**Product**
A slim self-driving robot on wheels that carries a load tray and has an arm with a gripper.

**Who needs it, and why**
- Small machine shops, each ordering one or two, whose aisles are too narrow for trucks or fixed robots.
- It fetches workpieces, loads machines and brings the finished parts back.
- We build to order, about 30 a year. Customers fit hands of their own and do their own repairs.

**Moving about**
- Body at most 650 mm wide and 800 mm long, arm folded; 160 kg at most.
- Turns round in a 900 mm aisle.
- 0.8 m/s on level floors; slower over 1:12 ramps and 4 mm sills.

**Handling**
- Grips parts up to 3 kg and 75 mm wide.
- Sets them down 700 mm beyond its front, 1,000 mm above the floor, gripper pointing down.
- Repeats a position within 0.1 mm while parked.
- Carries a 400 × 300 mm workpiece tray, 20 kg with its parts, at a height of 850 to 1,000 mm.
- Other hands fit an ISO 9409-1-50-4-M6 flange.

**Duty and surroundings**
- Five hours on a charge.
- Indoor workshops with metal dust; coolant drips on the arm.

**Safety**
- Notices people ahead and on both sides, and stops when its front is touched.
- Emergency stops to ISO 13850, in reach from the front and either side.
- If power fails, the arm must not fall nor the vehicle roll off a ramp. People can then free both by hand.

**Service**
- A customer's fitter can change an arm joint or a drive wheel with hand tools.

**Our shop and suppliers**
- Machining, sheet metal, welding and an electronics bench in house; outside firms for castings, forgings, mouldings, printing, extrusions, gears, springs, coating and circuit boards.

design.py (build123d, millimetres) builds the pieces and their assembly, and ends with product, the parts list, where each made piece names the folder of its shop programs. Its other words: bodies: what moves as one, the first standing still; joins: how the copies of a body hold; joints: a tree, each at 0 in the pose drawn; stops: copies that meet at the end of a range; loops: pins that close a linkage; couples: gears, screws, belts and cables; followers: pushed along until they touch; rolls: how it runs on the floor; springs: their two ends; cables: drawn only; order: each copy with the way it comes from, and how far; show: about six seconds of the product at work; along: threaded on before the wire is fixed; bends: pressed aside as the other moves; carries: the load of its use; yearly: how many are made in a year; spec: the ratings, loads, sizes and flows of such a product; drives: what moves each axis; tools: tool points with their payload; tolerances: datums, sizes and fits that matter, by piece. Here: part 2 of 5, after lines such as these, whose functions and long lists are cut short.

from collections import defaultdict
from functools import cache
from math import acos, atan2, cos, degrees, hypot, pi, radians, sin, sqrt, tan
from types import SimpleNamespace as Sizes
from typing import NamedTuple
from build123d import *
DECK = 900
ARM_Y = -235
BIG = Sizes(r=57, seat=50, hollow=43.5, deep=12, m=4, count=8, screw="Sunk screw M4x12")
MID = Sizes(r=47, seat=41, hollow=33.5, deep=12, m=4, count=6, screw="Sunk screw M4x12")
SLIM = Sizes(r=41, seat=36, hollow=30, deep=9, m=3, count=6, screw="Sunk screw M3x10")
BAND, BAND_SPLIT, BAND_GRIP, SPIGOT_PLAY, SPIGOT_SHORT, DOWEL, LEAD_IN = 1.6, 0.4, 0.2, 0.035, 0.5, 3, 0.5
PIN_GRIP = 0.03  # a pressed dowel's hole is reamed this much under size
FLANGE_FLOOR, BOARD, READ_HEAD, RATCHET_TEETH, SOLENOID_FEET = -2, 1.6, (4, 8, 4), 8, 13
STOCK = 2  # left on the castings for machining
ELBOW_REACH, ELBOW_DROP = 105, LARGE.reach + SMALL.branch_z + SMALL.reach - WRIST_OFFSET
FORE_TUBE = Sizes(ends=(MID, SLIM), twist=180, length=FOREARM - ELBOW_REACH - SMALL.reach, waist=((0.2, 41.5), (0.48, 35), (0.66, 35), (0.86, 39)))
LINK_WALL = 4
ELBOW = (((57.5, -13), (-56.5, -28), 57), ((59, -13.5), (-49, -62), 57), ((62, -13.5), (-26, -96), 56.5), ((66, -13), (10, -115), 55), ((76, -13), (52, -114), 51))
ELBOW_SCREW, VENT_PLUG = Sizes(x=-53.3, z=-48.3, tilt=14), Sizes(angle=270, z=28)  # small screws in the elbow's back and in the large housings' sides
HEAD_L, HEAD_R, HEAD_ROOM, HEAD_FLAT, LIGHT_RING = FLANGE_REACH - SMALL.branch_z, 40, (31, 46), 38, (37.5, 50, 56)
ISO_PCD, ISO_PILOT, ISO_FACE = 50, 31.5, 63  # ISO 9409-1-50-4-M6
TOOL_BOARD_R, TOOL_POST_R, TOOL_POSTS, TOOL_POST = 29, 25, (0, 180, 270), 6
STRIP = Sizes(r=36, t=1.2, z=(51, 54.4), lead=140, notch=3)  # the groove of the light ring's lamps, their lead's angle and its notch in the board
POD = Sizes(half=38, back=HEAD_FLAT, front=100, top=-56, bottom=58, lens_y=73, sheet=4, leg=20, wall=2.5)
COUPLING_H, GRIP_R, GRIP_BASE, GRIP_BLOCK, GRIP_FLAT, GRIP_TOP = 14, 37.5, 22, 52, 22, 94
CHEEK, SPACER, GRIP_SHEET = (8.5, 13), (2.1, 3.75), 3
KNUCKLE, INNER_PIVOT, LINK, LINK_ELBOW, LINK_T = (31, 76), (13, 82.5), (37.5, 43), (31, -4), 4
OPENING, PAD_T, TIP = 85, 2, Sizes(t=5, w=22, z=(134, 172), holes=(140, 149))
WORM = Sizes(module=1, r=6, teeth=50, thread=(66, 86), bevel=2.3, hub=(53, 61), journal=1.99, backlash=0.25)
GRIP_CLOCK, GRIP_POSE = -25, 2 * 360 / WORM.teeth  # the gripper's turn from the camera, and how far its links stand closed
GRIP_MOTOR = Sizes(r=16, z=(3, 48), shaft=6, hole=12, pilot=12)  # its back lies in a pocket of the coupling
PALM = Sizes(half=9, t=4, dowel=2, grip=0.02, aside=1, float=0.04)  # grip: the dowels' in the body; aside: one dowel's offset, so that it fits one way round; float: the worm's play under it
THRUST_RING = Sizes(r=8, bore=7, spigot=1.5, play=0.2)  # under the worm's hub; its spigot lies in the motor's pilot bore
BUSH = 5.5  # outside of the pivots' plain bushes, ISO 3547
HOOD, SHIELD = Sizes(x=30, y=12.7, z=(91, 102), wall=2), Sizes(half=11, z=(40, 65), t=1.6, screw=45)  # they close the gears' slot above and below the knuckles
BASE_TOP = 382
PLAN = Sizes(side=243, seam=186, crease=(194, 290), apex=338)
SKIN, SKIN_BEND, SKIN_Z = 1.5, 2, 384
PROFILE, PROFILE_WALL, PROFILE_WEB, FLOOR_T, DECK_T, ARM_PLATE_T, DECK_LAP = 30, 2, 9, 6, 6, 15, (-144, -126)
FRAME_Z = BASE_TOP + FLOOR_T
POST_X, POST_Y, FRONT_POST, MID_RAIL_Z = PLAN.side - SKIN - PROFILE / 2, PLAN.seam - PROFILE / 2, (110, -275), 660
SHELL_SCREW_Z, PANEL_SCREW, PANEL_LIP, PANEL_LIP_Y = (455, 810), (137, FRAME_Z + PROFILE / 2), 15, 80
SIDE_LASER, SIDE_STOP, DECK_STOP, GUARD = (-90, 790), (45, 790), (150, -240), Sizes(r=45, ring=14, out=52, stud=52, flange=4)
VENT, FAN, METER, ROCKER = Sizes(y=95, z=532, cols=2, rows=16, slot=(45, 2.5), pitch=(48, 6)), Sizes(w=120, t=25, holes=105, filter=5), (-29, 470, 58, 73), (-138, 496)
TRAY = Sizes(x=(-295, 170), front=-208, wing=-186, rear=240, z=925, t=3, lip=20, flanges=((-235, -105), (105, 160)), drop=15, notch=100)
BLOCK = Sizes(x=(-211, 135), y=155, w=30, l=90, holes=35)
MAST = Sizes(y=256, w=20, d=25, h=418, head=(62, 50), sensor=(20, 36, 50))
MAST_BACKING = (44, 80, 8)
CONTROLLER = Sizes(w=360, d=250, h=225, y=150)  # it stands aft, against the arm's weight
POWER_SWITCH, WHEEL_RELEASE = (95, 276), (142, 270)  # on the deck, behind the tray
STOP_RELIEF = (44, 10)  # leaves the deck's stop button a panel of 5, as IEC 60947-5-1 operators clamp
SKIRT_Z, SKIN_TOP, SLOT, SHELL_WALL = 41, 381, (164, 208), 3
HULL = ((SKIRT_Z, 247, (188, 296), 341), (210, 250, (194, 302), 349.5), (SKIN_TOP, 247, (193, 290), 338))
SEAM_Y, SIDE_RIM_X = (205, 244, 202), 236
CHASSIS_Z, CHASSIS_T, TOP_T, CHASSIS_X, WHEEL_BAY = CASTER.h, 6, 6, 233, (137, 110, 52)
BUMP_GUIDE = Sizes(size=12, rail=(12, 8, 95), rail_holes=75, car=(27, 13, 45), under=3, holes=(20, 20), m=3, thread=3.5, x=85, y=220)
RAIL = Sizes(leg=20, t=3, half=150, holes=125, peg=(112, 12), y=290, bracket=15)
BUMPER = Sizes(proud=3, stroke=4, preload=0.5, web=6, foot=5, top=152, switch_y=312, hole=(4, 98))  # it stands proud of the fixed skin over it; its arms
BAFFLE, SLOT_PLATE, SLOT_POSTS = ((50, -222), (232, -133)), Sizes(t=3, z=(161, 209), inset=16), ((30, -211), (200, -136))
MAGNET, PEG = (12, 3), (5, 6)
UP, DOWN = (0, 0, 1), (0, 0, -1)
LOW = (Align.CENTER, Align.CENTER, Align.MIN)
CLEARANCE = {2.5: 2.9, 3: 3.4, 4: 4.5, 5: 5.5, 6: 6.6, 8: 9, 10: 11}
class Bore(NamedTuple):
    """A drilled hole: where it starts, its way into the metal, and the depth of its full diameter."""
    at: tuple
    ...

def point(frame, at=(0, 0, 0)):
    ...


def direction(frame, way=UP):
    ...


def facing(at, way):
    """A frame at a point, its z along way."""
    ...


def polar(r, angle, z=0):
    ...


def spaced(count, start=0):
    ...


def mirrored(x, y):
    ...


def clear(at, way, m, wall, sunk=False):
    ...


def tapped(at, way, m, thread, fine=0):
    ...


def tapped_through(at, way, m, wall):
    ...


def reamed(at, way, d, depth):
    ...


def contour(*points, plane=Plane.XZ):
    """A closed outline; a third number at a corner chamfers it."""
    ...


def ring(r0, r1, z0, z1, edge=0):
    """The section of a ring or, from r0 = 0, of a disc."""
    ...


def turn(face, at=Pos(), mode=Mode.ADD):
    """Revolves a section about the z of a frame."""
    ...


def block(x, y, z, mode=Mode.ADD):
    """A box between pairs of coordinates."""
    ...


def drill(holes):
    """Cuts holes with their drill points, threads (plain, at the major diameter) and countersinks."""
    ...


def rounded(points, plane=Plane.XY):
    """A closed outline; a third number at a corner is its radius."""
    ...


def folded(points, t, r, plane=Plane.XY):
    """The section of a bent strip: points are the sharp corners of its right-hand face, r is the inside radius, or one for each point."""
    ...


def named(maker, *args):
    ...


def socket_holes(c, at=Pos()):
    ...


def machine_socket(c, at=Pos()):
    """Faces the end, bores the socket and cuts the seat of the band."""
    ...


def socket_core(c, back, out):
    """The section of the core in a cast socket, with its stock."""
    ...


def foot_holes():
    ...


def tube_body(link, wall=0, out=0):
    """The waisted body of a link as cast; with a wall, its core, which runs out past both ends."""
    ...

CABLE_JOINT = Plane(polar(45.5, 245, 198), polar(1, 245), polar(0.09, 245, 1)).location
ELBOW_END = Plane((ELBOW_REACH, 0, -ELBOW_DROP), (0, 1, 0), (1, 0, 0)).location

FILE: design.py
def elbow_body(wall=0, out=STOCK):
    """The elbow as cast, lofted round the bend from socket to socket; with a wall, its core."""
    first, last = (BIG.hollow, MID.hollow) if wall else (BIG.r, MID.r)
    x, z = ELBOW_REACH - MID.deep, -BIG.deep
    rows = [((first, z), (-first, z), first)]
    for k, (inner, outer, half) in enumerate(ELBOW):
        across = (Vector(*outer) - Vector(*inner)).normalized()
        extra = bool(wall) * (6, 3, 2, 2, 5)[k]
        rows.append((Vector(*inner) + across * (2.9 * wall), Vector(*outer) - across * (wall + 0.7 * extra), half - wall - extra))
    rows.append(((x, last - ELBOW_DROP), (x, -last - ELBOW_DROP), last))
    with BuildPart() as body:
        for inner, outer, half in rows:
            a, b = (Vector(Vector(p).X, 0, Vector(p).Y) for p in (inner, outer))
            with BuildSketch(Plane((a + b) / 2, (a - b).normalized(), (a - b).normalized().cross(Vector(0, 1, 0)))):
                Ellipse((a - b).length / 2, half)
        loft()
        for c, at in ((BIG, Pos()), (MID, ELBOW_END)):
            turn(socket_core(c, -c.deep, out) if wall else ring(0, c.r, -c.deep, out), at * Rot(0, 0, 90 * (c is MID)))
    return body.part


@cache
def make_cable_joint():
    """In-line connector with its two grips; a saddle under it is bonded to the forearm."""
    with BuildPart() as piece:
        turn(contour((0, -42), (3.5, -42), (5, -40), (5, -25), (7, -23), (7, -3), (6, -3), (6, 3), (7, 3), (7, 23), (5, 25), (5, 40), (3.5, 42), (0, 42)))
        add(CABLE_JOINT.inverse() * (Plane(polar(0, 0, CABLE_JOINT.position.Z), polar(1, 245)) * Solid.make_box(42, 8, 14).moved(Pos(0, -4, -7)) - tube_body(FORE_TUBE)))
    return piece.part


def elbow_thread():
    s = ELBOW_SCREW
    return [tapped_through((s.x, 0, s.z), (cos(radians(s.tilt)), 0, sin(radians(s.tilt))), 3, 2 * LINK_WALL)]


@cache
def make_elbow():
    with BuildPart() as piece:
        add(elbow_body())
        add(elbow_body(LINK_WALL, 10), mode=Mode.SUBTRACT)
        machine_socket(BIG)
        machine_socket(MID, ELBOW_END)
        drill(socket_holes(BIG) + socket_holes(MID, ELBOW_END) + elbow_thread())
    return piece.part


# ================================================================ Tool head and camera; z runs out of the tool flange
HEAD_SOCKET = Pos(0, 0, -HEAD_L) * Rot(0, 180, 0)
HEAD_BUTTON, HEAD_PLUG = facing(polar(HEAD_R - 1, 30, -30), polar(1, 30)), facing(polar(HEAD_R - 1, -45, -30), polar(1, -45))
TOOL_PLUGS = dict(J1=Pos(0, 0, BOARD), J2=Pos(14, 6, BOARD), J3=Pos(22, 9, BOARD))
STRIP_LEAD = facing(polar(STRIP.r, STRIP.lead, sum(STRIP.z) / 2 - HEAD_L), polar(0.7, STRIP.lead, 1))
POD_SCREWS, POD_CABLE_Z = [(x, z) for x in (-8, 8) for z in (-44, -22)], -33


def head_holes():
    """Holes of the tool flange, of the board's posts, and in the side for camera, lamps, button and plug."""
    tool = [tapped(polar(ISO_PCD / 2, a), DOWN, 6, 9) for a in spaced(4, 45 + GRIP_CLOCK)] + [reamed(polar(ISO_PCD / 2, 90 + GRIP_CLOCK), DOWN, 6.01, 7)]
    posts = [tapped(polar(TOOL_POST_R, a, HEAD_ROOM[1] - HEAD_L), UP, 3, 9) for a in TOOL_POSTS]
    side = [tapped_through((x, HEAD_FLAT, z), (0, -1, 0), 4, 9) for x, z in POD_SCREWS] + [Bore((0, HEAD_FLAT, POD_CABLE_Z), (0, -1, 0), 8, 9)]
    side += [Bore((0, 0, 5), DOWN, 2.5, 19).moved(STRIP_LEAD)]
    return tool, posts, side + [tapped(point(at, (0, 0, 1)), direction(at, DOWN), 8, 12.5, fine=1) for at in (HEAD_BUTTON, HEAD_PLUG)]


def head_section():
    c, z = SLIM, -HEAD_L
    return contour((0, -6), (ISO_PILOT / 2, -6), (ISO_PILOT / 2, 0, LEAD_IN), (ISO_FACE / 2, 0, LEAD_IN), (ISO_FACE / 2, z + LIGHT_RING[2] + 2), (LIGHT_RING[0], z + LIGHT_RING[2] + 2, 1),
                   (LIGHT_RING[0], z + STRIP.z[1]), (STRIP.r, z + STRIP.z[1]), (STRIP.r, z + STRIP.z[0]), (LIGHT_RING[0], z + STRIP.z[0]),
                   (LIGHT_RING[0], z + LIGHT_RING[1]), (HEAD_R, z + LIGHT_RING[1], 0.3), (HEAD_R, z + c.deep), (c.r - BAND, z + c.deep), (c.r - BAND, z), (c.seat, z, LEAD_IN),
                   (c.seat, z + c.deep), (HEAD_ROOM[0] - 1, z + c.deep), (HEAD_ROOM[0] - 1, z + HEAD_ROOM[1]), (0, z + HEAD_ROOM[1]))


@cache
def make_tool_head():
    """Ends in the ISO 9409-1-50-4-M6 flange; a flat carries the camera."""
    with BuildPart() as piece:
        turn(head_section())
        block((-HEAD_R, HEAD_R), (HEAD_FLAT, HEAD_R + 1), (SLIM.deep + 1 - HEAD_L, 0), Mode.SUBTRACT)
        drill([*sum(head_holes(), []), *socket_holes(SLIM, HEAD_SOCKET)])
    return piece.part


@cache
def make_light_ring():
    """Translucent status ring, open behind the camera's bracket."""
    with BuildPart() as piece:
        turn(ring(LIGHT_RING[0] + 0.05, HEAD_R + 0.5, LIGHT_RING[1] - HEAD_L, LIGHT_RING[2] - HEAD_L, 0.4))
        block((-POD.leg, POD.leg), (0, HEAD_R + 1), (-HEAD_L, 0), Mode.SUBTRACT)
    return piece.part


@cache
def make_light_strip():
    """Self-adhesive strip of lamps round the head."""
    with BuildPart() as piece:
        turn(ring(STRIP.r + 0.03, STRIP.r + STRIP.t, STRIP.z[0] + 0.2 - HEAD_L, STRIP.z[1] - 0.2 - HEAD_L))
        block((-POD.leg - 2, POD.leg + 2), (0, HEAD_R), (-HEAD_L, 0), Mode.SUBTRACT)
    return piece.part


@cache
def make_tool_board():
    """Bare input and output board of the tool head."""
    with BuildPart() as piece:
        with BuildSketch():
            Circle(TOOL_BOARD_R)
            with Locations([polar(TOOL_POST_R, a) for a in TOOL_POSTS]):
                Circle(1.6, mode=Mode.SUBTRACT)
            with Locations(polar(TOOL_BOARD_R, 180 - STRIP.lead)):
                Circle(STRIP.notch, mode=Mode.SUBTRACT)
        extrude(amount=BOARD)
    return piece.part


@cache
def make_side_fitting(out):
    """Push button or socket, screwed into the head's wall by its M8 x 1 neck."""
    with BuildPart() as piece:
        turn(contour((0, -9), (4, -9), (4, 1), (5, 1), (5, 1 + out, 0.6), (0, 1 + out)))
    return piece.part


def pod_plan(z, inset=0, back=POD.back + 7):
    w, y = POD.half - inset, POD.front - inset
    return rounded([(-w, back + inset, 10 - inset), (w, back + inset, 10 - inset), (w, y, 34 - inset), (-w, y, 34 - inset)], Plane.XY.offset(z))


POD_LID_SCREWS = [(x, POD.lens_y - 8, POD.bottom) for x in (-30, 30)]
CAMERA_SCREWS = [(x, POD.lens_y, POD.bottom) for x in (-20, 20)]


@cache
def make_camera_bracket():
    """A bent strip: its leg lies on the head's flat, its foot is the pod's floor."""
    t, z = POD.sheet, POD.bottom
    with BuildPart() as piece:
        extrude(folded([(POD.back + 20, z), (POD.back, z), (POD.back, SLIM.deep + 2 - HEAD_L)], t, t, Plane.YZ), POD.leg, both=True)
        extrude(pod_plan(z - t, back=POD.back + 9), t, UP)
        drill([clear((x, POD.back + t, z), (0, -1, 0), 4, t) for x, z in POD_SCREWS] + [Bore((0, POD.back + t, POD_CABLE_Z), (0, -1, 0), 6, t)])
        drill([clear(p, DOWN, 3, t) for p in POD_LID_SCREWS + CAMERA_SCREWS] + [Bore((0, POD.lens_y, z), DOWN, 24, t)])
    return piece.part


@cache
def make_camera_shell():
    """The pod's cover: round-topped, with a seam line, and open at the back where it slides over the bracket."""
    z, w = POD.bottom - POD.sheet, POD.wall
    with BuildPart() as piece:
        for inset, mode in ((0, Mode.ADD), (w, Mode.SUBTRACT)):
            body = extrude(pod_plan(z, inset), z - POD.top - inset, DOWN, mode=Mode.PRIVATE)
            add(body.fillet(9 - inset, body.edges().group_by(Axis.Z)[0]), mode=mode)
        add(extrude(pod_plan(-18, -1) - pod_plan(-18, 0.5), 0.8, UP, mode=Mode.PRIVATE), mode=Mode.SUBTRACT)
        block((-POD.leg - 4.5, POD.leg + 4.5), (0, POD.back + 12), (SLIM.deep + 1 - HEAD_L, z), Mode.SUBTRACT)
        for x, y, _ in POD_LID_SCREWS:
            block((x * 0.86, x * 1.2), (y - 4, y + 4), (z - 14, z))
        drill([Bore((x, y, z), DOWN, 2.3, 11) for x, y, _ in POD_LID_SCREWS])
    return piece.part


def camera_threads():
    return [tapped((x, y, POD.bottom - POD.sheet), DOWN, 3, 6) for x, y, _ in CAMERA_SCREWS]


@cache
def make_camera():
    """Camera with its lens and ring light."""
    z, at = POD.bottom - POD.sheet, Pos(0, POD.lens_y)
    with BuildPart() as piece:
        turn(contour((0, z + 1), (7, z + 1), (7, z + 2), (11.5, z + 2), (11.5, z), (23.5, z), (23.5, z - 10), (12, z - 10), (12, z - 32), (0, z - 32)), at)
        block((-14.5, 14.5), (POD.lens_y - 14.5, POD.lens_y + 14.5), (z - 62, z - 32))
        drill(camera_threads())
    return piece.part


# ================================================================ Gripper; the right-hand finger's pieces are built as they stand when open
# Each finger is a rigid parallelogram of flat links, and grips parallel only
GRIP_SCREWS = mirrored(13, 29)
PALM_SCREWS, PALM_DOWELS, HOOD_SCREWS = mirrored(5, sum(CHEEK) / 2), [(PALM.aside, sum(CHEEK) / 2), (0, -sum(CHEEK) / 2)], [(0, s * 5.8) for s in (1, -1)]
SECTOR_PIN = (KNUCKLE[0] - 10, KNUCKLE[1] + 4)
ELBOW_PIN = (KNUCKLE[0] + LINK_ELBOW[0], KNUCKLE[1] + LINK_ELBOW[1])
OUTER_END, INNER_END = ((p[0] + LINK[0], p[1] + LINK[1]) for p in (KNUCKLE, INNER_PIVOT))
TIP_X = OPENING / 2 + PAD_T
SIDEWAYS = Plane.XZ  # its normal is -y


def pin_hole(p, d, half):
    return reamed((p[0], -half, p[1]), (0, 1, 0), d, 2 * half + 1.5)


def coupling_holes():
    bolts = [clear(polar(ISO_PCD / 2, a, COUPLING_H - 7), DOWN, 6, COUPLING_H - 7) for a in spaced(4, 45)]
    return bolts, [tapped((x, y, COUPLING_H), DOWN, 4, 9) for x, y in GRIP_SCREWS] + [reamed((0, ISO_PCD / 2, COUPLING_H), DOWN, 6 - PIN_GRIP, COUPLING_H + 1.5)]


def coupling_section():
    pilot, room, floor = ISO_PILOT / 2 - SPIGOT_PLAY, GRIP_MOTOR.r + 0.5, GRIP_MOTOR.z[0] - 0.5
    return contour((0, -3), (pilot, -3, LEAD_IN), (pilot, 0), (GRIP_R, 0, LEAD_IN), (GRIP_R, COUPLING_H, LEAD_IN), (GRIP_MOTOR.r + 2 - SPIGOT_PLAY, COUPLING_H),
                   (GRIP_MOTOR.r + 2 - SPIGOT_PLAY, COUPLING_H + 1.5, LEAD_IN), (room, COUPLING_H + 1.5), (room, floor), (0, floor))


@cache
def make_coupling():
    """Mates with the ISO 9409-1-50-4-M6 flange, and centres the gripper."""
    with BuildPart() as piece:
        turn(coupling_section())
        for h in coupling_holes()[0]:
            turn(ring(0, 5.5, 0, 10), Pos(h.at) * Rot(0, 0, 20), Mode.SUBTRACT)
        drill(sum(coupling_holes(), []))
    return piece.part


def cheek_outline():
    x, z = KNUCKLE
    return rounded([(-GRIP_R - 5, 0), (GRIP_R + 5, 0), (GRIP_R + 5, z - 4), (x + 4, z + 8, 8), (INNER_PIVOT[0] + 5, GRIP_TOP), (-INNER_PIVOT[0] - 5, GRIP_TOP), (-x - 4, z + 8, 8), (-GRIP_R - 5, z - 4)], SIDEWAYS)


def gripper_body_section():
    return contour((GRIP_MOTOR.r + 2, COUPLING_H, LEAD_IN), (GRIP_R, COUPLING_H, LEAD_IN), (GRIP_R, GRIP_TOP), (0, GRIP_TOP), (0, GRIP_MOTOR.z[1]), (GRIP_MOTOR.r + 2, GRIP_MOTOR.z[1]))


def gripper_body_holes():
    """Holes drilled from the top, the pivots through both cheeks, and those in the sides."""
    top = [clear((x, y, GRIP_BASE), DOWN, 4, GRIP_BASE - COUPLING_H) for x, y in GRIP_SCREWS] + [tapped((x, y, GRIP_TOP), DOWN, 2.5, 7) for x, y in PALM_SCREWS]
    top += [reamed((x, y, GRIP_TOP), DOWN, PALM.dowel - PALM.grip, 5) for x, y in PALM_DOWELS]
    motor = [clear((x, 0, GRIP_BLOCK), DOWN, 3, 4, sunk=True) for x in (-GRIP_MOTOR.hole, GRIP_MOTOR.hole)] + [reamed((0, 0, GRIP_BLOCK), DOWN, GRIP_MOTOR.pilot, 7)]
    pivots = [pin_hole((s * p[0], p[1]), 4 - PIN_GRIP, CHEEK[1]) for p in (KNUCKLE, INNER_PIVOT) for s in (1, -1)]
    side = [tapped((x, -GRIP_FLAT, 44), (0, 1, 0), 3, 8) for x in (17, 25)] + [Bore((0, -GRIP_FLAT, 30), (0, 1, 0), 6, 5)]
    return top, motor, pivots, side + [tapped((s * GRIP_R, 0, SHIELD.screw), (-s, 0, 0), 3, 8) for s in (1, -1)]


@cache
def make_gripper_body():
    """Motor housing and fork in one."""
    with BuildPart() as piece:
        turn(gripper_body_section())
        for s in (1, -1):
            block((-50, 50), (s * GRIP_FLAT, s * 50), (GRIP_BASE, GRIP_TOP), Mode.SUBTRACT)
            block((-50, 50), (s * CHEEK[1], s * 50), (GRIP_BLOCK, GRIP_TOP), Mode.SUBTRACT)
        block((-50, 50), (-CHEEK[0], CHEEK[0]), (GRIP_BLOCK, GRIP_TOP), Mode.SUBTRACT)
        extrude(cheek_outline(), 50, both=True, mode=Mode.INTERSECT)
        drill(sum(gripper_body_holes(), []))
    return piece.part


def palm_holes():
    """For its own screws, for the hood's, and for the worm's journal and the dowels."""
    z = GRIP_TOP + PALM.t
    fits = [reamed((0, 0, z), DOWN, 4.03, PALM.t + 1.5)] + [reamed((x, y, z), DOWN, PALM.dowel + 0.02, PALM.t + 1.5) for x, y in PALM_DOWELS]
    return [clear((x, y, z), DOWN, 2.5, PALM.t) for x, y in PALM_SCREWS], [tapped_through((x, y, z), DOWN, 2.5, PALM.t) for x, y in HOOD_SCREWS], fits


@cache
def make_palm():
    """Bronze bridge, dowelled and screwed straight onto the cheeks: the worm's upper bearing, and the face that takes its 1070 N of thrust."""
    with BuildPart() as piece:
        with BuildSketch(Plane.XY.offset(GRIP_TOP)):
            RectangleRounded(2 * PALM.half, 2 * CHEEK[1], 2)
        extrude(amount=PALM.t)
        drill(sum(palm_holes(), []))
    return piece.part


def thrust_ring_section():
    t = THRUST_RING
    pilot, foot, top = GRIP_MOTOR.pilot / 2 - t.play, GRIP_BLOCK - t.spigot, WORM.hub[0] - PALM.float
    return contour((t.bore / 2, foot), (pilot, foot, 0.2), (pilot, GRIP_BLOCK), (t.r, GRIP_BLOCK), (t.r, top, 0.2), (t.bore / 2, top))


@cache
def make_thrust_ring():
    """Bronze face that leads the worm's thrust into the body when the fingers push outward; it is faced to suit the worm's end play."""
    with BuildPart() as piece:
        turn(thrust_ring_section())
    return piece.part


@cache
def make_gear_hood():
    """Covers the sectors, on two screws of its own; it stands clear of the palm's screws and bears no load."""
    h, (z0, z1), seat = HOOD, HOOD.z, GRIP_TOP + PALM.t
    arch = lambda x, z: rounded([(-x, z0 - 10), (x, z0 - 10), (x, z, 6), (-x, z, 6)], SIDEWAYS)
    with BuildPart() as piece:
        extrude(arch(h.x, z1), h.y, both=True)
        extrude(Pos(0, 0, 0.2) * cheek_outline(), h.y, both=True, mode=Mode.SUBTRACT)
        extrude(arch(h.x - h.wall, z1 - h.wall), CHEEK[0], both=True, mode=Mode.SUBTRACT)
        block((-h.x, h.x), (-CHEEK[0], CHEEK[0]), (0, z0), Mode.SUBTRACT)
        block((-PALM.half - 0.3, PALM.half + 0.3), (-h.y, h.y), (0, seat), Mode.SUBTRACT)
        for x, y in HOOD_SCREWS:
            block((x - 3, x + 3), (y / 2, 2 * y), (seat, z1))
        for x, y in PALM_SCREWS:
            block((x - 2.7, x + 2.7), (0.74 * y, 2 * y), (seat, z1), Mode.SUBTRACT)
        drill([clear((x, y, z1), DOWN, 2.5, z1 - seat) for x, y in HOOD_SCREWS])
    return piece.part


@cache
def make_gear_shield():
    """Lies on the body's side, over the slot's mouth under a knuckle."""
    s = SHIELD
    with BuildPart() as piece:
        turn(ring(GRIP_R, GRIP_R + s.t, *s.z, 0.4))
        block((0, 50), (-s.half, s.half), s.z, Mode.INTERSECT)
        drill([clear((GRIP_R + s.t, 0, s.screw), (-1, 0, 0), 3, s.t)])
    return piece.part


def bar(points, width):
    """A link's outline through its pin centres."""
    with BuildSketch(SIDEWAYS) as outline:
        for a, b in zip(points, points[1:]):
            SlotCenterPoint(((a[0] + b[0]) / 2, (a[1] + b[1]) / 2), b, width)
    return outline.sketch


def outer_link_holes():
    return [pin_hole(p, d - PIN_GRIP, LINK_T / 2) for p, d in ((KNUCKLE, BUSH), (ELBOW_PIN, 4), (OUTER_END, 4), (SECTOR_PIN, 3))]


def inner_link_holes():
    return [pin_hole(INNER_PIVOT, BUSH - PIN_GRIP, LINK_T / 2), pin_hole(INNER_END, 4 - PIN_GRIP, LINK_T / 2)]


@cache
def make_outer_link():
    with BuildPart() as piece:
        extrude(bar([SECTOR_PIN, KNUCKLE, ELBOW_PIN, OUTER_END], 12), LINK_T / 2, both=True)
        drill(outer_link_holes())
    return piece.part


@cache
def make_inner_link():
    with BuildPart() as piece:
        extrude(bar([INNER_PIVOT, INNER_END], 12), LINK_T / 2, both=True)
        drill(inner_link_holes())
    return piece.part


def finger_holes():
    return [pin_hole(p, BUSH - PIN_GRIP, LINK_T) for p in (OUTER_END, INNER_END)] + [tapped((TIP_X + TIP.t, 0, z), (1, 0, 0), 3, 6) for z in TIP.holes]


@cache
def make_finger():
    (x0, z0), z1, x = OUTER_END, INNER_END[1], TIP_X + TIP.t
    with BuildPart() as piece:
        extrude(bar([OUTER_END, INNER_END], 11), LINK_T, both=True)
        extrude(rounded([(x, z1), (x0 + 3, z0 + 2), (x + 11, TIP.holes[0] - 3), (x + 9, TIP.holes[1] + 6, 3), (x, TIP.holes[1] + 6)], SIDEWAYS), LINK_T, both=True)
        drill(finger_holes())
    return piece.part


def fingertip_holes():
    return [clear((TIP_X, 0, z), (1, 0, 0), 3, TIP.t, sunk=True) for z in TIP.holes]


def tip_plate(x, t, z0):
    with BuildPart() as piece:
        extrude(rounded([(-TIP.w / 2, z0, 2), (TIP.w / 2, z0, 2), (TIP.w / 2, TIP.z[1], 4), (-TIP.w / 2, TIP.z[1], 4)], Plane.YZ.offset(x)), t, (1, 0, 0))
    return piece.part


@cache
def make_fingertip():
    with BuildPart() as piece:
        add(tip_plate(TIP_X, TIP.t, TIP.z[0]))
        drill(fingertip_holes())
    return piece.part


@cache
def make_finger_pad():
    """Open over the fingertip's screws."""
    with BuildPart() as piece:
        add(tip_plate(OPENING / 2, PAD_T, TIP.z[0]))
        drill([Bore((OPENING / 2, 0, z), (1, 0, 0), 7, PAD_T) for z in TIP.holes])
    return piece.part


def finger_spacer_section():
    (bore, r), high = SPACER, CHEEK[1] - LINK_T + 0.1
    return contour((bore, 0), (r, 0, 0.3), (r, high, 0.3), (bore, high))


@cache
def make_finger_spacer():
    with BuildPart() as piece:
        turn(finger_spacer_section())
    return piece.part


LEAD_ANGLE = degrees(atan2(WORM.module, 2 * WORM.r))
SECTOR_SPAN = (-8.5, 2.5)  # in teeth from the line of centres


def sector_holes():
    return [reamed((0, 0, LINK_T), DOWN, 4.03, 2 * LINK_T + 1.5), reamed((SECTOR_PIN[0] - KNUCKLE[0], SECTOR_PIN[1] - KNUCKLE[1], LINK_T), DOWN, 3 - PIN_GRIP, 2 * LINK_T + 1.5)]


def sector_blank(phase):
    tip, edges = WORM.module * (WORM.teeth / 2 + 1), [180 + (k + 0.5 - phase) * 360 / WORM.teeth for k in SECTOR_SPAN]
    with BuildPart() as piece:
        with BuildSketch():
            with BuildLine():
                a, b = (polar(tip, e)[:2] for e in edges)
                ThreePointArc(a, polar(tip, sum(edges) / 2)[:2], b)
                Polyline(b, (0, -6), (6, 0), (4, 4.5), a)
            make_face()
            Circle(6.5)
        extrude(amount=LINK_T, both=True)
    return piece.part


def tooth_gap():
    """One involute tooth space, centred on +x."""
    pitch = WORM.module * WORM.teeth / 2
    base, involute = pitch * cos(radians(20)), lambda a: tan(a) - a
    half = (pi * WORM.module / 2 + WORM.backlash) / 2 / pitch - involute(radians(20))
    flank = [polar(r, degrees(half + involute(acos(base / r))))[:2] for r in (pitch - 1.25 * WORM.module, pitch, pitch + 1.3 * WORM.module)]
    other = [(x, -y) for x, y in flank]
    return Face(Wire([Edge.make_three_point_arc(*flank), Edge.make_line(flank[2], other[2]), Edge.make_three_point_arc(*other[::-1]), Edge.make_line(other[0], flank[0])]))

def sector(phase):
    """Bronze worm-wheel sector, its teeth set at the worm's lead angle; the two sides differ by half a tooth."""
    # The hob cuts no throat: each pair is run in on the bench until the worm has bedded 0.1 into the flanks, and bears over 4 of their width
    step, half = 360 / WORM.teeth, LINK_T + 0.5
    twist = degrees(half * tan(radians(LEAD_ANGLE)) / (WORM.module * WORM.teeth / 2))
    gap = Solid.make_loft([(Pos(0, 0, s * half) * Rot(0, 0, s * twist) * tooth_gap()).outer_wire() for s in (-1, 1)], ruled=True)
    with BuildPart() as piece:
        add(sector_blank(phase))
        add([Rot(0, 0, 180 + (k + phase) * step) * gap for k in range(-9, 4)], mode=Mode.SUBTRACT)
        drill(sector_holes())
    return piece.part


make_right_sector, make_left_sector = named(sector, 0.5), named(sector, 0)


def worm_section(stock=0):
    root, tip = WORM.r - 1.25 * WORM.module, WORM.r + WORM.module
    return contour((GRIP_MOTOR.shaft / 2 + 0.01, WORM.hub[0]), (tip, WORM.hub[0], 0.3), (tip, WORM.hub[1]), (root - 0.05, WORM.hub[1]), (root - 0.05, WORM.thread[0]),
                   (tip, WORM.thread[0] + WORM.bevel), (tip, WORM.thread[1] - WORM.bevel), (root - 0.05, WORM.thread[1]), (4, WORM.thread[1]),
                   (4, GRIP_TOP - PALM.float, 0.3), (WORM.journal + stock, GRIP_TOP - PALM.float), (WORM.journal + stock, GRIP_TOP + PALM.t, 0.3 + stock), (0, GRIP_TOP + PALM.t),
                   (0, WORM.hub[1] + 2.8), (GRIP_MOTOR.shaft / 2 + 0.01, WORM.hub[1] + 1))


def worm_holes():
    return [tapped((WORM.r + WORM.module, 0, sum(WORM.hub) / 2), (-1, 0, 0), 3, 5.2)]


@cache
def make_worm():
    """Single-start, right-handed, hardened, polished and greased; a set screw bears on the flat of the motor's shaft."""
    lead, root, tip = pi * WORM.module, WORM.r - 1.25 * WORM.module, WORM.r + 1.2 * WORM.module
    half = lambda r: lead / 4 + (r - WORM.r) * tan(radians(20))
    path = Edge.make_helix(lead, lead, WORM.r)
    groove = Solid.sweep(contour((root, -half(root)), (tip, -half(tip)), (tip, half(tip)), (root, half(root))), path, is_frenet=True)
    with BuildPart() as piece:
        turn(worm_section())
        for k in range(-4, 4):
            add(Pos(0, 0, KNUCKLE[1] + k * lead) * groove, mode=Mode.SUBTRACT)
        drill(worm_holes())
    return piece.part


def grip_motor_threads():
    return [tapped((x, 0, GRIP_MOTOR.z[1]), DOWN, 3, 6) for x in (-GRIP_MOTOR.hole, GRIP_MOTOR.hole)]


@cache
def make_grip_motor():
    m = GRIP_MOTOR
    with BuildPart() as piece:
        turn(contour((0, m.z[0]), (m.r, m.z[0], 1), (m.r, m.z[1]), (5.98, m.z[1]), (5.98, m.z[1] + 2), (m.shaft / 2 + 0.03, m.z[1] + 2), (m.shaft / 2 + 0.03, m.z[1] - 10), (0, m.z[1] - 10)))
        drill(grip_motor_threads())
    return piece.part


@cache
def make_grip_motor_shaft():
    m = GRIP_MOTOR
    with BuildPart() as piece:
        turn(ring(0, m.shaft / 2, m.z[1] - 10, WORM.hub[1], 0.3))
        block((m.shaft / 2 - 0.5, m.shaft), (-3, 3), (WORM.hub[0], WORM.hub[1]), Mode.SUBTRACT)
    return piece.part


GRIP_SENSOR_AT = Plane((24, -GRIP_FLAT - GRIP_SHEET, 100), (0, 0, 1), (0, -1, 0)).location


def small_sensor_holes():
    return [clear((x, 0, 11), DOWN, 3, 11) for x in (-12.7, 12.7)]


def grip_bracket_threads():
    return [tapped_through((h.at[0], 0, 0), DOWN, 3, GRIP_SHEET).moved(GRIP_SENSOR_AT) for h in small_sensor_holes()]


@cache
def make_grip_bracket():
    """Bright plate that holds the part sensor beside the fingers."""
    with BuildPart() as piece:
        extrude(rounded([(12, 38, 2), (30, 38, 2), (30, 66), (42, 70, 2), (42, 120, 2), (12, 120, 2)], SIDEWAYS.offset(GRIP_FLAT)), GRIP_SHEET, (0, -1, 0))
        drill([clear((h.at[0], -GRIP_FLAT - GRIP_SHEET, h.at[2]), h.way, 3, GRIP_SHEET) for h in gripper_body_holes()[3][:2]] + grip_bracket_threads())
    return piece.part


@cache
def make_small_sensor():
    with BuildPart() as piece:
        with Locations((0, 5)):
            Box(32, 18, 11, align=LOW)
        drill(small_sensor_holes())
    return piece.part


# ================================================================ Cabinet
def bow(seam, crease, apex, inset=0):
    """One end of the plan, toward +y: the facet's start, the crease and the apex, each moved in by inset."""
    r = (crease[0] ** 2 + (apex - crease[1]) ** 2) / 2 / (apex - crease[1])
    centre, along = Vector(0, apex - r), (Vector(*crease) - Vector(*seam)).normalized()
    start = Vector(*seam) + Vector(-along.Y, along.X) * inset
    b = (start - centre).dot(along)
    end = start + along * (-b + sqrt(b * b - (start - centre).length ** 2 + (r - inset) ** 2))
    return start, end, Vector(0, apex - inset)


def plan(seam, crease, apex, inset, half, z):
    """The whole plan: bowed ends, corner facets and flat sides at x = half."""
    start, end, top = bow(seam, crease, apex, inset)
    start += (end - start) * ((half - start.X) / (end.X - start.X))
    with BuildSketch(Plane.XY.offset(z)) as outline:
        with BuildLine():
            for s in (1, -1):
                Polyline((s * end.X, -s * end.Y), (s * start.X, -s * start.Y), (s * start.X, s * start.Y), (s * end.X, s * end.Y))
                ThreePointArc((s * end.X, s * end.Y), (0, s * top.Y), (-s * end.X, s * end.Y))
        make_face()
    return outline.sketch


SHELL_CORNER = (PLAN.side + 2, PLAN.seam + SKIN)
POSTS_FRONT = [(s * POST_X, -POST_Y) for s in (1, -1)]
POSTS_NOSE = [(s * FRONT_POST[0], FRONT_POST[1]) for s in (1, -1)]
POSTS_REAR = [(s * POST_X, POST_Y) for s in (1, -1)]
FLOOR_BOLTS = mirrored(197, 210)
RAIL_SCREWS = mirrored(POST_X, 110)
CONTROLLER_SCREWS = [(x, CONTROLLER.y + y) for x, y in mirrored(150, CONTROLLER.d / 2 + 9)]
BLOCKS = [(x, s * BLOCK.y) for x in BLOCK.x for s in (1, -1)]
TRAY_SCREWS = [(x, y + s * BLOCK.holes) for x, y in BLOCKS for s in (1, -1)]
LAP_SCREWS = [(x, sum(DECK_LAP) / 2) for x in (-165, -60, 60, 165)]
LIP_SCREWS = mirrored(PLAN.side - 8.5, PANEL_LIP_Y)
MAST_SCREWS = [(0, MAST.y + s * 6) for s in (1, -1)]
RISER, DECK_GROMMET = (0, -70), (42, 268)


def cabinet_plan(z):
    return plan(SHELL_CORNER, PLAN.crease, PLAN.apex, SKIN + 0.8, PLAN.side - 2 * SKIN, z)


def window(w, h, *centres, z=0, r=12):
    with BuildSketch(Plane.XY.offset(z)) as cut:
        with Locations(*centres):
            RectangleRounded(w, h, r)
    return cut.sketch


def floor_threads():
    return [tapped_through((x, y, FRAME_Z), DOWN, 5, FLOOR_T) for x, y in CONTROLLER_SCREWS]


@cache
def make_cabinet_floor():
    """Carries the frame and the arm's controller."""
    with BuildPart() as piece:
        extrude(cabinet_plan(BASE_TOP), FLOOR_T, UP)
        extrude(window(250, 190, (0, CONTROLLER.y), z=BASE_TOP) + window(220, 110, RISER, z=BASE_TOP) + window(160, 70, (0, -215), z=BASE_TOP), FLOOR_T, UP, mode=Mode.SUBTRACT)
        drill([clear((x, y, BASE_TOP), UP, m, FLOOR_T) for m, places in ((6, POSTS_FRONT + POSTS_NOSE + POSTS_REAR + FLOOR_BOLTS), (5, RAIL_SCREWS)) for x, y in places] + floor_threads())
    return piece.part


def profile_section():
    """Closed 30 x 30 profile with a screw port for M6; cross screws pass through its solid webs."""
    with BuildSketch() as outline:
        RectangleRounded(PROFILE, PROFILE, 2.5)
        Circle(2.5, mode=Mode.SUBTRACT)
        cell = (PROFILE - PROFILE_WEB) / 2 - PROFILE_WALL
        with GridLocations(cell + PROFILE_WEB, cell + PROFILE_WEB, 2, 2):
            RectangleRounded(cell, cell, 1, mode=Mode.SUBTRACT)
    return outline.sketch


POST_L = {"front": DECK - ARM_PLATE_T - FRAME_Z, "nose": DECK - ARM_PLATE_T - FRAME_Z, "rear": DECK - DECK_T - FRAME_Z, "rail": 2 * POST_Y - PROFILE}


def profile_holes(kind):
    length, h = POST_L[kind], PROFILE / 2
    holes = [tapped((0, 0, 0), UP, 6, 17), tapped((0, 0, length), DOWN, 6, 17)]
    if kind in ("front", "rear"):
        holes += [clear((0, h, z - FRAME_Z), (0, -1, 0), m, PROFILE) for m, z in ((6, MID_RAIL_Z), *[(4, z) for z in SHELL_SCREW_Z])]
    if kind == "rail":
        holes += [tapped((h, 0, length / 2 + s * PANEL_SCREW[0]), (-1, 0, 0), 4, 8) for s in (1, -1)]
        holes += [tapped((0, h, length / 2 + y), (0, -1, 0), 5, 9) for y in (-RAIL_SCREWS[0][1], RAIL_SCREWS[0][1])]
    return holes


def frame_member(kind):
    """Frame post or rail."""
    with BuildPart() as piece:
        extrude(profile_section(), POST_L[kind])
        drill(profile_holes(kind))
    return piece.part


make_front_post, make_nose_post, make_rear_post, make_frame_rail = (named(frame_member, kind) for kind in POST_L)


@cache
def make_shell():
    """A rolled bow between two facets, whose edges turn in over the outer faces of the corner posts; the rear one is the same piece."""
    _, crease, apex = bow(SHELL_CORNER, PLAN.crease, PLAN.apex)
    r = (crease.X ** 2 + (apex.Y - crease.Y) ** 2) / 2 / (apex.Y - crease.Y)
    rolled = Vector(polar(r, degrees(acos(crease.X / r)) + 3.5)) + Vector(0, apex.Y - r)
    slope = rolled.X / (rolled.Y - apex.Y + r)
    facet = (crease - Vector(*SHELL_CORNER)).normalized()
    run = (rolled.Y - SHELL_CORNER[1] + slope * (rolled.X - SHELL_CORNER[0])) / (facet.Y + slope * facet.X)
    kink, peak = Vector(*SHELL_CORNER) + facet * run, rolled.Y + slope * rolled.X
    half = [(POST_X - 14, PLAN.seam), (SHELL_CORNER[0] + 0.7, PLAN.seam), (kink.X, kink.Y)]
    across = Vector(facet.Y, -facet.X)
    notch = [(200, PLAN.seam - 1), (255, PLAN.seam - 1), *[tuple(Vector(*SHELL_CORNER) + facet * 8 + across * k)[:2] for k in (4, -4)], (200, PLAN.seam + 4)]
    points = half + [(0, peak)] + [(-x, y) for x, y in half[::-1]]
    with BuildPart() as piece:
        extrude(folded(points, SKIN, [0, SKIN_BEND, SKIN_BEND, r - SKIN, SKIN_BEND, SKIN_BEND, 0], Plane.XY.offset(SKIN_Z)), DECK - SKIN_Z, UP)
        for z in ((SKIN_Z, FRAME_Z + 1), (DECK - ARM_PLATE_T - 1, DECK)):
            for s in (1, -1):
                extrude(rounded([(s * x, y) for x, y in notch], Plane.XY.offset(z[0])), z[1] - z[0], UP, mode=Mode.SUBTRACT)
        drill([Bore((s * POST_X, PLAN.seam, z), (0, 1, 0), d, SKIN) for s in (1, -1) for d, z in ((12, MID_RAIL_Z), *[(5.4, z) for z in SHELL_SCREW_Z])])
    return piece.part


def on_side(y, z, x=PLAN.side):
    """A frame on the left panel's face, its z outward and its x toward the rear."""
    return Plane((x, y, z), (0, 1, 0), (1, 0, 0)).location


FAN_STUDS = [(VENT.y + s * FAN.holes / 2, VENT.z + s * FAN.holes / 2) for s in (1, -1)]
GUARD_STUDS = [(SIDE_LASER[0] + s * GUARD.stud, SIDE_LASER[1]) for s in (1, -1)]


def stud_holes(side):
    """For self-clinching studs: the press sinks each ribbed head flush into the sheet, which flows into the groove under it; the heads are left out."""
    return [Bore((side * PLAN.side, y, z), (-side, 0, 0), 4, SKIN) for y, z in FAN_STUDS + GUARD_STUDS]


@cache
def make_left_panel():
    """Side panel with its vent and cut-outs; a lip lies on the deck."""
    top, x = DECK + SKIN, PLAN.side
    with BuildPart() as piece:
        extrude(folded([(x, SKIN_Z + 3), (x, top), (x - PANEL_LIP, top)], SKIN, SKIN, Plane.XZ), PLAN.seam - 1, both=True)
        with BuildSketch(Plane.YZ.offset(x)):
            with Locations((VENT.y, VENT.z)):
                with GridLocations(*VENT.pitch, VENT.cols, VENT.rows):
                    Rectangle(*VENT.slot)
            for at, d in ((SIDE_LASER, 2 * GUARD.r + 3), (SIDE_STOP, 22.5), *[((s * PANEL_SCREW[0], PANEL_SCREW[1]), CLEARANCE[4]) for s in (1, -1)]):
                with Locations(at):
                    Circle(d / 2)
            for at, size in ((METER[:2], (METER[2] - 6, METER[3] - 6)), (ROCKER, (13.2, 21.6))):
                with Locations(at):
                    Rectangle(*size)
        extrude(amount=-SKIN, mode=Mode.SUBTRACT)
        drill(stud_holes(1) + [clear((px, y, top), DOWN, 3, SKIN) for px, y in LIP_SCREWS[:2]])
    return piece.part


def opposite(make):
    with BuildPart() as piece:
        add(mirror(make(), Plane.YZ, mode=Mode.PRIVATE))
    return piece.part


make_right_panel = named(opposite, make_left_panel)


@cache
def make_laser_guard():
    """A ring round the side laser, and a spine at its back that carries a shield over its nose."""
    g = GUARD
    with BuildPart() as piece:
        turn(contour((g.r - 3, -SKIN - g.flange), (g.r + 2.5, -SKIN - g.flange), (g.r + 2.5, -SKIN), (g.r, -SKIN), (g.r, g.out, 1), (0, g.out), (0, g.out - 3), (g.r - 3, g.out - 3)))
        extrude(Plane.XY.offset(-SKIN) * guard_lugs(), g.flange, DOWN)
        block((-g.r - 1, 12), (-g.r - 1, g.r + 1), (g.ring, g.out - 3), Mode.SUBTRACT)
        block((-g.r - 1, -14), (-g.r - 1, g.r + 1), (g.out - 3, g.out), Mode.SUBTRACT)
        turn(ring(0, 23, g.out - 3, g.out), Pos(-8, 0))
        drill([clear((s * g.stud, 0, -SKIN), DOWN, 4, g.flange) for s in (1, -1)])
    return piece.part


def guard_lugs():
    with BuildSketch() as lugs:
        SlotCenterToCenter(2 * GUARD.stud, 16)
        Circle(GUARD.r - 3, mode=Mode.SUBTRACT)
    return lugs.sketch


@cache
def make_side_laser():
    """Its window flares like a bell."""
    z = -SKIN - GUARD.flange
    with BuildPart() as piece:
        bell = [(GUARD.r - 3.5, GUARD.ring + 6, 3), (24, GUARD.ring + 16, 18), (22, GUARD.out - 4, 2), (0, GUARD.out - 4)]
        turn(rounded([(0, z - 28), (34, z - 28, 2), (34, z), (GUARD.r - 3.5, z), *bell], Plane.XZ))
        with BuildSketch(Plane.XY.offset(z - 3)):
            SlotCenterToCenter(2 * GUARD.stud, 14)
        extrude(amount=3)
        drill([clear((s * GUARD.stud, 0, z), DOWN, 4, 3) for s in (1, -1)])
    return piece.part


@cache
def make_stop_switch():
    """Stop button's collar, M22 neck and two-channel contact block."""
    with BuildPart() as piece:
        turn(contour((0, -42), (9.8, -42), (9.8, -13), (11, -13), (11, 0), (21, 0), (21, 2), (15, 6), (15, 14), (0, 14)))
    return piece.part


@cache
def make_stop_head():
    with BuildPart() as piece:
        turn(rounded([(0, 14), (14, 14), (15, 27, 2), (20, 28, 1), (20, 35, 4), (0, 37)], Plane.XZ))
    return piece.part


@cache
def make_deck_switch():
    """Bezel, M22 neck and contact block of the power switch and of the wheels' brake release."""
    with BuildPart() as piece:
        turn(contour((0, -42), (9.8, -42), (9.8, -13), (11, -13), (11, 0), (14.5, 0), (14.5, 10, 1), (11.5, 10), (11.5, 3), (0, 3)))
    return piece.part


@cache
def make_deck_operator(grip):
    """A push button, sunk in its bezel against chance presses; or, with a grip, a knob that turns."""
    with BuildPart() as piece:
        turn(ring(0, 11.2, 3, 8, LEAD_IN))
        if grip:
            block((-3, 3), (-10, 10), (8, 8 + grip))
    return piece.part


@cache
def make_stop_nut():
    with BuildPart() as nut:
        with BuildSketch():
            RegularPolygon(14, 6, major_radius=False)
            Circle(11, mode=Mode.SUBTRACT)
        extrude(amount=5)
    return nut.part


@cache
def make_stop_ring():
    with BuildPart() as piece:
        turn(ring(11.3, 29, 0, 3, 0.8))
    return piece.part


@cache
def make_snap_in(w, h, deep):
    """Panel meter with display, keys and a service socket in a well, or rocker switch: a bezel, and a body with a catch on two sides."""
    with BuildPart() as piece:
        with BuildSketch():
            RectangleRounded(w + 6, h + 6, 2)
        extrude(amount=2)
        block((-w / 2 + 0.2, w / 2 - 0.2), (-h / 2 + 0.2, h / 2 - 0.2), (-deep, 0))
        if w > 20:
            block((-w / 2 + 3, w / 2 - 3), (12, h / 2 - 3), (1.2, 2), Mode.SUBTRACT)
            with Locations((0, -2, 2)):
                with GridLocations(12, 11, 4, 2):
                    Box(8, 7, 0.8, align=LOW)
            block((-w / 2 + 3, w / 2 - 3), (-h / 2 + 3, -15), (-6, 2), Mode.SUBTRACT)
            block((-8, 8), (-h / 2 + 6, -18), (-6, 1))
            block((-6, 6), (-h / 2 + 8, -20), (-4, 1), Mode.SUBTRACT)
        else:
            extrude(contour((-h / 2 + 2, 2), (h / 2 - 2, 2), (h / 2 - 2, 5), plane=Plane.YZ), w / 2 - 2, both=True)
        for s in (1, -1):
            extrude(contour((s * (h / 2 - 0.2), -8), (s * (h / 2 + 0.5), -SKIN - 0.1), (s * (h / 2 - 0.2), -SKIN - 0.1), plane=Plane.YZ), 3, both=True)
    return piece.part


@cache
def make_fan_filter():
    """Fleece in a rigid frame, clamped between the panel and its fan."""
    with BuildPart() as piece:
        with BuildSketch():
            RectangleRounded(FAN.w, FAN.w, 6)
            with GridLocations(FAN.holes, FAN.holes, 2, 2):
                Circle(2.25, mode=Mode.SUBTRACT)
        extrude(amount=FAN.filter)
    return piece.part


@cache
def make_fan():
    with BuildPart() as piece:
        with BuildSketch():
            RectangleRounded(FAN.w, FAN.w, 6)
            Circle(FAN.w / 2 - 3, mode=Mode.SUBTRACT)
            with GridLocations(FAN.holes, FAN.holes, 2, 2):
                Circle(2.25, mode=Mode.SUBTRACT)
        extrude(amount=FAN.t)
        turn(ring(0, 21, 2, FAN.t))
        for a in (45, 135):
            extrude(Rot(0, 0, a) * rounded(mirrored(FAN.w / 2, 2)[:2] + mirrored(FAN.w / 2, 2)[:1:-1], Plane.XY.offset(FAN.t - 2)), 2, UP)
        for a in spaced(7):
            extrude(Rot(0, 0, a) * contour((-12, 4), (-10, 4), (12, 20), (10, 20), plane=Plane.YZ.offset(16)), 37, polar(1, a))
    return piece.part


def arm_plate_holes():
    """Counterbored post screws, and the tapped and reamed holes."""
    posts = [clear((x, y, DECK - 7), DOWN, 6, ARM_PLATE_T - 7) for x, y in POSTS_FRONT + POSTS_NOSE]
    foot = [tapped_through((h.at[0], ARM_Y + h.at[1], DECK), DOWN, 10, ARM_PLATE_T) for h in foot_holes()[0]]
    dowels = [reamed((h.at[0], ARM_Y, DECK), DOWN, 6 - PIN_GRIP, 9) for h in foot_holes()[1]]
    tray = [tapped_through((x, y, DECK), DOWN, 5, ARM_PLATE_T) for x, y in TRAY_SCREWS if y < DECK_LAP[0]]
    return posts, foot + dowels + tray + [tapped_through((x, y, DECK - DECK_T), DOWN, 5, ARM_PLATE_T - DECK_T) for x, y in LAP_SCREWS]


def arm_plate_blank():
    with BuildPart() as piece:
        extrude(cabinet_plan(DECK - ARM_PLATE_T), ARM_PLATE_T, UP)
        split(bisect_by=Plane.XZ.offset(-DECK_LAP[1]), keep=Keep.TOP)
        drill([Bore((*DECK_STOP, DECK), DOWN, 22.5, ARM_PLATE_T)])
    return piece.part


@cache
def make_arm_plate():
    """Takes the arm's moment into four posts; a rebate carries the deck's front edge."""
    with BuildPart() as piece:
        add(arm_plate_blank())
        block((-PLAN.side, PLAN.side), DECK_LAP, (DECK - DECK_T, DECK), Mode.SUBTRACT)
        for h in arm_plate_holes()[0]:
            turn(ring(0, 5.5, 0, 7), Pos(h.at), Mode.SUBTRACT)
        turn(ring(0, STOP_RELIEF[0] / 2, 0, STOP_RELIEF[1]), Pos(*DECK_STOP, DECK - ARM_PLATE_T), Mode.SUBTRACT)
        drill(sum(arm_plate_holes(), []))
    return piece.part


def deck_holes():
    sunk = [clear((x, y, DECK), DOWN, m, DECK_T, sunk=True) for m, places in ((6, POSTS_REAR), (5, LAP_SCREWS)) for x, y in places]
    return sunk + [tapped_through((x, y, DECK), DOWN, m, DECK_T) for m, places in ((5, TRAY_SCREWS), (3, LIP_SCREWS)) for x, y in places if y > DECK_LAP[0]]


@cache
def make_deck():
    with BuildPart() as piece:
        extrude(cabinet_plan(DECK - DECK_T), DECK_T, UP)
        split(bisect_by=Plane.XZ.offset(-DECK_LAP[0] - 0.5), keep=Keep.BOTTOM)
        drill(deck_holes() + [clear((x, y, DECK), DOWN, 5, DECK_T) for x, y in MAST_SCREWS] + [Bore((*DECK_GROMMET, DECK), DOWN, 32, DECK_T)])
        drill([Bore((*at, DECK), DOWN, 22.5, DECK_T) for at in (POWER_SWITCH, WHEEL_RELEASE)])
    return piece.part


@cache
def make_grommet():
    with BuildPart() as piece:
        turn(contour((13, 2), (19, 2, 1), (19, 0), (16, 0), (16, -DECK_T), (17.5, -DECK_T), (16, -DECK_T - 2), (13, -DECK_T - 2)))
    return piece.part


@cache
def make_tray():
    """Load tray: raised lips at the sides and rear, front edges folded down, and a bay for the arm's foot."""
    s, z, t, (x0, x1) = TRAY, TRAY.z, TRAY.t, TRAY.x
    with BuildPart() as piece:
        extrude(folded([(x0, z + s.lip), (x0, z), (x1, z), (x1, z + s.lip)], t, t, Plane.XZ.offset(-s.wing)), s.rear - s.wing - 10, (0, 1, 0))
        fillet(piece.edges().filter_by(Axis.X).group_by(Axis.Z)[-1], 6)
        extrude(folded([(s.rear - 10, z), (s.rear, z), (s.rear, z + s.lip)], t, t, Plane.YZ.offset(x0 + 10)), x1 - x0 - 20, (1, 0, 0))
        for a, b in s.flanges:
            extrude(folded([(s.wing, z + t), (s.front, z + t), (s.front, z - s.drop)], t, t, Plane.YZ.offset(a)), b - a, (1, 0, 0))
        turn(ring(0, s.notch, z - 1, z + t + 1), Pos(0, ARM_Y), Mode.SUBTRACT)
        drill([clear((x, y, z + t), DOWN, 5, t) for x, y in TRAY_SCREWS])
    return piece.part


def block_holes():
    return [clear((0, s * BLOCK.holes, TRAY.z - DECK), DOWN, 5, TRAY.z - DECK) for s in (1, -1)]


@cache
def make_tray_block():
    with BuildPart() as piece:
        Box(BLOCK.w, BLOCK.l, TRAY.z - DECK, align=LOW)
        drill(block_holes())
    return piece.part


MAST_FACE = -MAST.w / 2
MAST_SENSOR_AT = Plane((MAST_FACE, -MAST.d / 2 - 1 - MAST.sensor[1] / 2, MAST.h - MAST.sensor[2] / 2), (0, 1, 0), (1, 0, 0)).location
TRAY_SENSOR_AT = Plane((MAST_FACE, -4, 44), (0, 0, 1), (-1, 0, 0)).location


def mast_holes():
    foot = [tapped((x, y - MAST.y, 0), UP, 5, 14) for x, y in MAST_SCREWS]
    head = [tapped((MAST_FACE, 0, MAST.h - z), (1, 0, 0), 3, 8) for z in (10, 40)]
    return foot, head, [tapped((h.at[0], 0, 0), DOWN, 3, 8).moved(TRAY_SENSOR_AT) for h in small_sensor_holes()]


@cache
def make_mast():
    with BuildPart() as piece:
        Box(MAST.w, MAST.d, MAST.h, align=LOW)
        drill(sum(mast_holes(), []))
    return piece.part


@cache
def make_mast_backing():
    """Spreads the mast's moment under the deck."""
    with BuildPart() as piece:
        with BuildSketch():
            RectangleRounded(*MAST_BACKING[:2], 6)
        extrude(amount=MAST_BACKING[2])
        drill(mast_backing_holes())
    return piece.part


def mast_backing_holes():
    return [clear((x, y - MAST.y, 0), UP, 5, MAST_BACKING[2]) for x, y in MAST_SCREWS]


def mast_sensor_threads():
    return [tapped((-4, s * 19, 0), UP, 3, 8) for s in (1, -1)]


@cache
def make_mast_plate():
    with BuildPart() as piece:
        with BuildSketch(Plane.YZ.offset(MAST_FACE - 2)):
            with Locations((MAST.d / 2 - MAST.head[0] / 2, MAST.h - MAST.head[1] / 2)):
                RectangleRounded(*MAST.head, 1.5)
        extrude(amount=2)
        drill([clear((MAST_FACE - 2, *h.at[1:]), (1, 0, 0), 3, 2) for h in mast_holes()[1] + [h.moved(MAST_SENSOR_AT) for h in mast_sensor_threads()]])
    return piece.part


@cache
def make_mast_sensor():
    with BuildPart() as piece:
        Box(MAST.sensor[1], MAST.sensor[2], MAST.sensor[0], align=LOW)
        chamfer(piece.edges().filter_by(Axis.Z), 1.5)
        block((-MAST.sensor[1] / 2, 0.6 - MAST.sensor[1] / 2), (-18, 18), (4, 16), Mode.SUBTRACT)
        drill(mast_sensor_threads())
    return piece.part


@cache
def make_arm_controller():
    """Steel case with feet, vents and a row of sockets."""
    c = CONTROLLER
    with BuildPart() as piece:
        with Locations((0, c.y, FRAME_Z)):
            Box(c.w, c.d, c.h, align=LOW)
            fillet(piece.edges().filter_by(Axis.Z), 8)
            Box(c.w - 30, c.d + 36, 2, align=LOW)
        for k in range(9):
            for s in (1, -1):
                block((s * (c.w / 2 - 2), s * c.w / 2), (c.y - 80, c.y + 80), (FRAME_Z + 60 + 12 * k, FRAME_Z + 66 + 12 * k), Mode.SUBTRACT)
        for x in range(-120, 121, 60):
            turn(ring(0, 12, 0, 16, 1), Pos(x, c.y + c.d / 2 - 25, FRAME_Z + c.h - 1))
        drill([clear((x, y, FRAME_Z + 2), DOWN, 5, 2) for x, y in CONTROLLER_SCREWS])
    return piece.part


@cache
def make_din_rail():
    """Top-hat rail, 35 x 7.5 to EN 60715."""
    with BuildPart() as piece:
        half = [(12.5, 1), (12.5, 7.5), (17.5, 7.5), (17.5, 6.5), (13.5, 6.5), (13.5, 0)]
        extrude(contour(*half, *[(-y, z) for y, z in half[::-1]], plane=Plane.YZ), POST_X + 12, both=True)
        drill([clear((s * POST_X, 0, 1), DOWN, 5, 1) for s in (1, -1)])
    return piece.part


@cache
def make_rail_unit(w, d, h):
    """A module that clips over the rail's lips, with a terminal step at each end."""
    with BuildPart() as piece:
        half = [(17.55, 7.5), (17.55, 6.45), (17, 6.45), (17.6, 4), (d / 2, 4), (d / 2, 0.6 * h), (d / 2 - 16, 0.6 * h), (d / 2 - 16, h)]
        extrude(contour(*half, *[(-y, z) for y, z in half[::-1]], plane=Plane.YZ), w / 2, both=True)
    return piece.part


# ================================================================ Base: skins
def through(values, z):
    """The value at height z on the parabola through the hull's three stations."""
    zs = [row[0] for row in HULL]
    return sum(v * (z - zs[k - 1]) * (z - zs[k - 2]) / (zs[k] - zs[k - 1]) / (zs[k] - zs[k - 2]) for k, v in enumerate(values))


def hull_at(z):
    """Seam, crease and apex of the end skins at a height."""
    seam = (through([r[1] for r in HULL], z) - 3, through(SEAM_Y, z) + 2)
    return seam, tuple(through([r[2][k] for r in HULL], z) for k in (0, 1)), through([r[3] for r in HULL], z)


def end_outline(z, inset, at_z=None):
    start, end, top = bow(*hull_at(z), inset)
    start -= (end - start).normalized() * (14 if inset else 0)
    with BuildSketch(Plane.XY.offset(z if at_z is None else at_z)) as outline:
        with BuildLine():
            Polyline((-end.X, end.Y), (-start.X, start.Y), (start.X, start.Y), (end.X, end.Y))
            ThreePointArc((end.X, end.Y), (0, top.Y), (-end.X, end.Y))
        make_face()
    return outline.sketch


def end_body(z0, z1, inset=0):
    """The hull's end between two heights, toward +y."""
    return Solid.make_loft([end_outline(z, inset).wire() for z in (z0, (z0 + z1) / 2, z1)])


def magnet_bosses(places, within):
    """Bosses along each frame's z, from a magnet's seat out to the skin."""
    with BuildPart() as bosses:
        for at in places:
            turn(ring(0, MAGNET[0] / 2 + 2.5, 1, 70), at)
        add(within, mode=Mode.INTERSECT)
        for at in places:
            turn(ring(0, MAGNET[0] / 2 + 0.1, 0, MAGNET[1]), at, Mode.SUBTRACT)
    return bosses.part


def pegs(places, within):
    """Pegs that enter the rails' holes and bear a skin's weight, on bosses along each frame's z."""
    with BuildPart() as bosses:
        for at in places:
            turn(ring(0, PEG[0], 1, 70), at)
        add(within, mode=Mode.INTERSECT)
        for at in places:
            turn(contour((0, -PEG[1]), (PEG[0] / 2, -PEG[1], 1), (PEG[0] / 2, 1), (0, 1)), at)
    return bosses.part


RAIL_TOP_Z, RAIL_LOW_Z, RAIL_UNDER_Z = BASE_TOP - TOP_T - 11, CHASSIS_Z + CHASSIS_T + 11, CHASSIS_Z - 11
END_MAGNETS = [facing((x, RAIL.y, RAIL_TOP_Z), (0, 1, 0)) for x in (-138, 138)]
BRACKETS = [Pos(at.position.X, RAIL.y, SLOT_PLATE.z[1] + SLOT_PLATE.t) for at in END_MAGNETS]
FRONT_MAGNETS = END_MAGNETS + [facing(point(at, (0, 0, 11)), (0, 1, 0)) for at in BRACKETS]
REAR_MAGNETS = END_MAGNETS + [facing((x, RAIL.y, RAIL_UNDER_Z), (0, 1, 0)) for x in (-140, 140)]
COVER_MAGNETS = [facing((x, RAIL.y, RAIL_UNDER_Z), (0, 1, 0)) for x in (-80, -40, 0, 40, 80)]
SIDE_MAGNETS = [facing((CHASSIS_X, y, z), (1, 0, 0)) for y, z in ((-138, RAIL_TOP_Z), (50, RAIL_TOP_Z), (-138, RAIL_LOW_Z), (138, RAIL_LOW_Z))]
HATCH_MAGNETS = [facing((CHASSIS_X, 138, RAIL_TOP_Z), (1, 0, 0))]
PEG_TOP_Z, PEG_LOW_Z = BASE_TOP - TOP_T - RAIL.peg[1], CHASSIS_Z + CHASSIS_T + RAIL.peg[1]
END_PEGS, BUFFERS = ([facing((s * RAIL.peg[0], RAIL.y, z), (0, 1, 0)) for s in (1, -1)] for z in (PEG_TOP_Z, PEG_LOW_Z))
*SIDE_PEGS, HATCH_PEG = (facing((CHASSIS_X, s * RAIL.peg[0], z), (1, 0, 0)) for z in (PEG_LOW_Z, PEG_TOP_Z) for s in (-1, 1))
SONARS = [facing((x, 322, 350), (0, 1, 0)) for x in (-85, -30, 30, 85)]


@cache
def make_front_skin():
    """Upper front skin, with a lip over the laser's slot; built facing +y."""
    with BuildPart() as piece:
        add(end_body(SLOT[1], SKIN_TOP))
        add(end_body(SLOT[1] + SHELL_WALL, SKIN_TOP + 1, SHELL_WALL), mode=Mode.SUBTRACT)
        extrude(end_outline(SLOT[1], SLOT_PLATE.inset - 2), SHELL_WALL + 1, UP, mode=Mode.SUBTRACT)
        add(magnet_bosses(FRONT_MAGNETS, end_body(SLOT[1], SKIN_TOP, 1.5)))
        add(pegs(END_PEGS, end_body(SLOT[1], SKIN_TOP, 1.5)))
    return piece.part


def bumper_screws():
    g = BUMP_GUIDE
    return [clear((s * g.x + x, g.y + y, FLOOR_Z + g.car[1] + BUMPER.foot), DOWN, g.m, BUMPER.foot) for s in (1, -1) for x, y in mirrored(g.holes[0] / 2, g.holes[1] / 2)]


def bumper_arm():
    """Side view of an arm. Its fork over the low rail ends the stroke both ways, and at rest the front prong holds a switch's plunger in."""
    g, b = BUMP_GUIDE, BUMPER
    back, seat, low, over, prong = g.y - g.car[2] / 2, FLOOR_Z + g.car[1], FLOOR_Z + RAIL.t + 1, FLOOR_Z + RAIL.leg + 2, b.switch_y - 12
    return contour((back, seat), (RAIL.y - 22, seat), (RAIL.y - 12, low), (RAIL.y - RAIL.t, low, 1), (RAIL.y - RAIL.t, over), (RAIL.y + b.stroke, over), (RAIL.y + b.stroke, low, 1),
                   (prong, low, 1), (prong, over), (360, over), (360, b.top), (g.y + g.car[2] / 2, b.top), (back, seat + 2 * b.foot), plane=Plane.YZ)
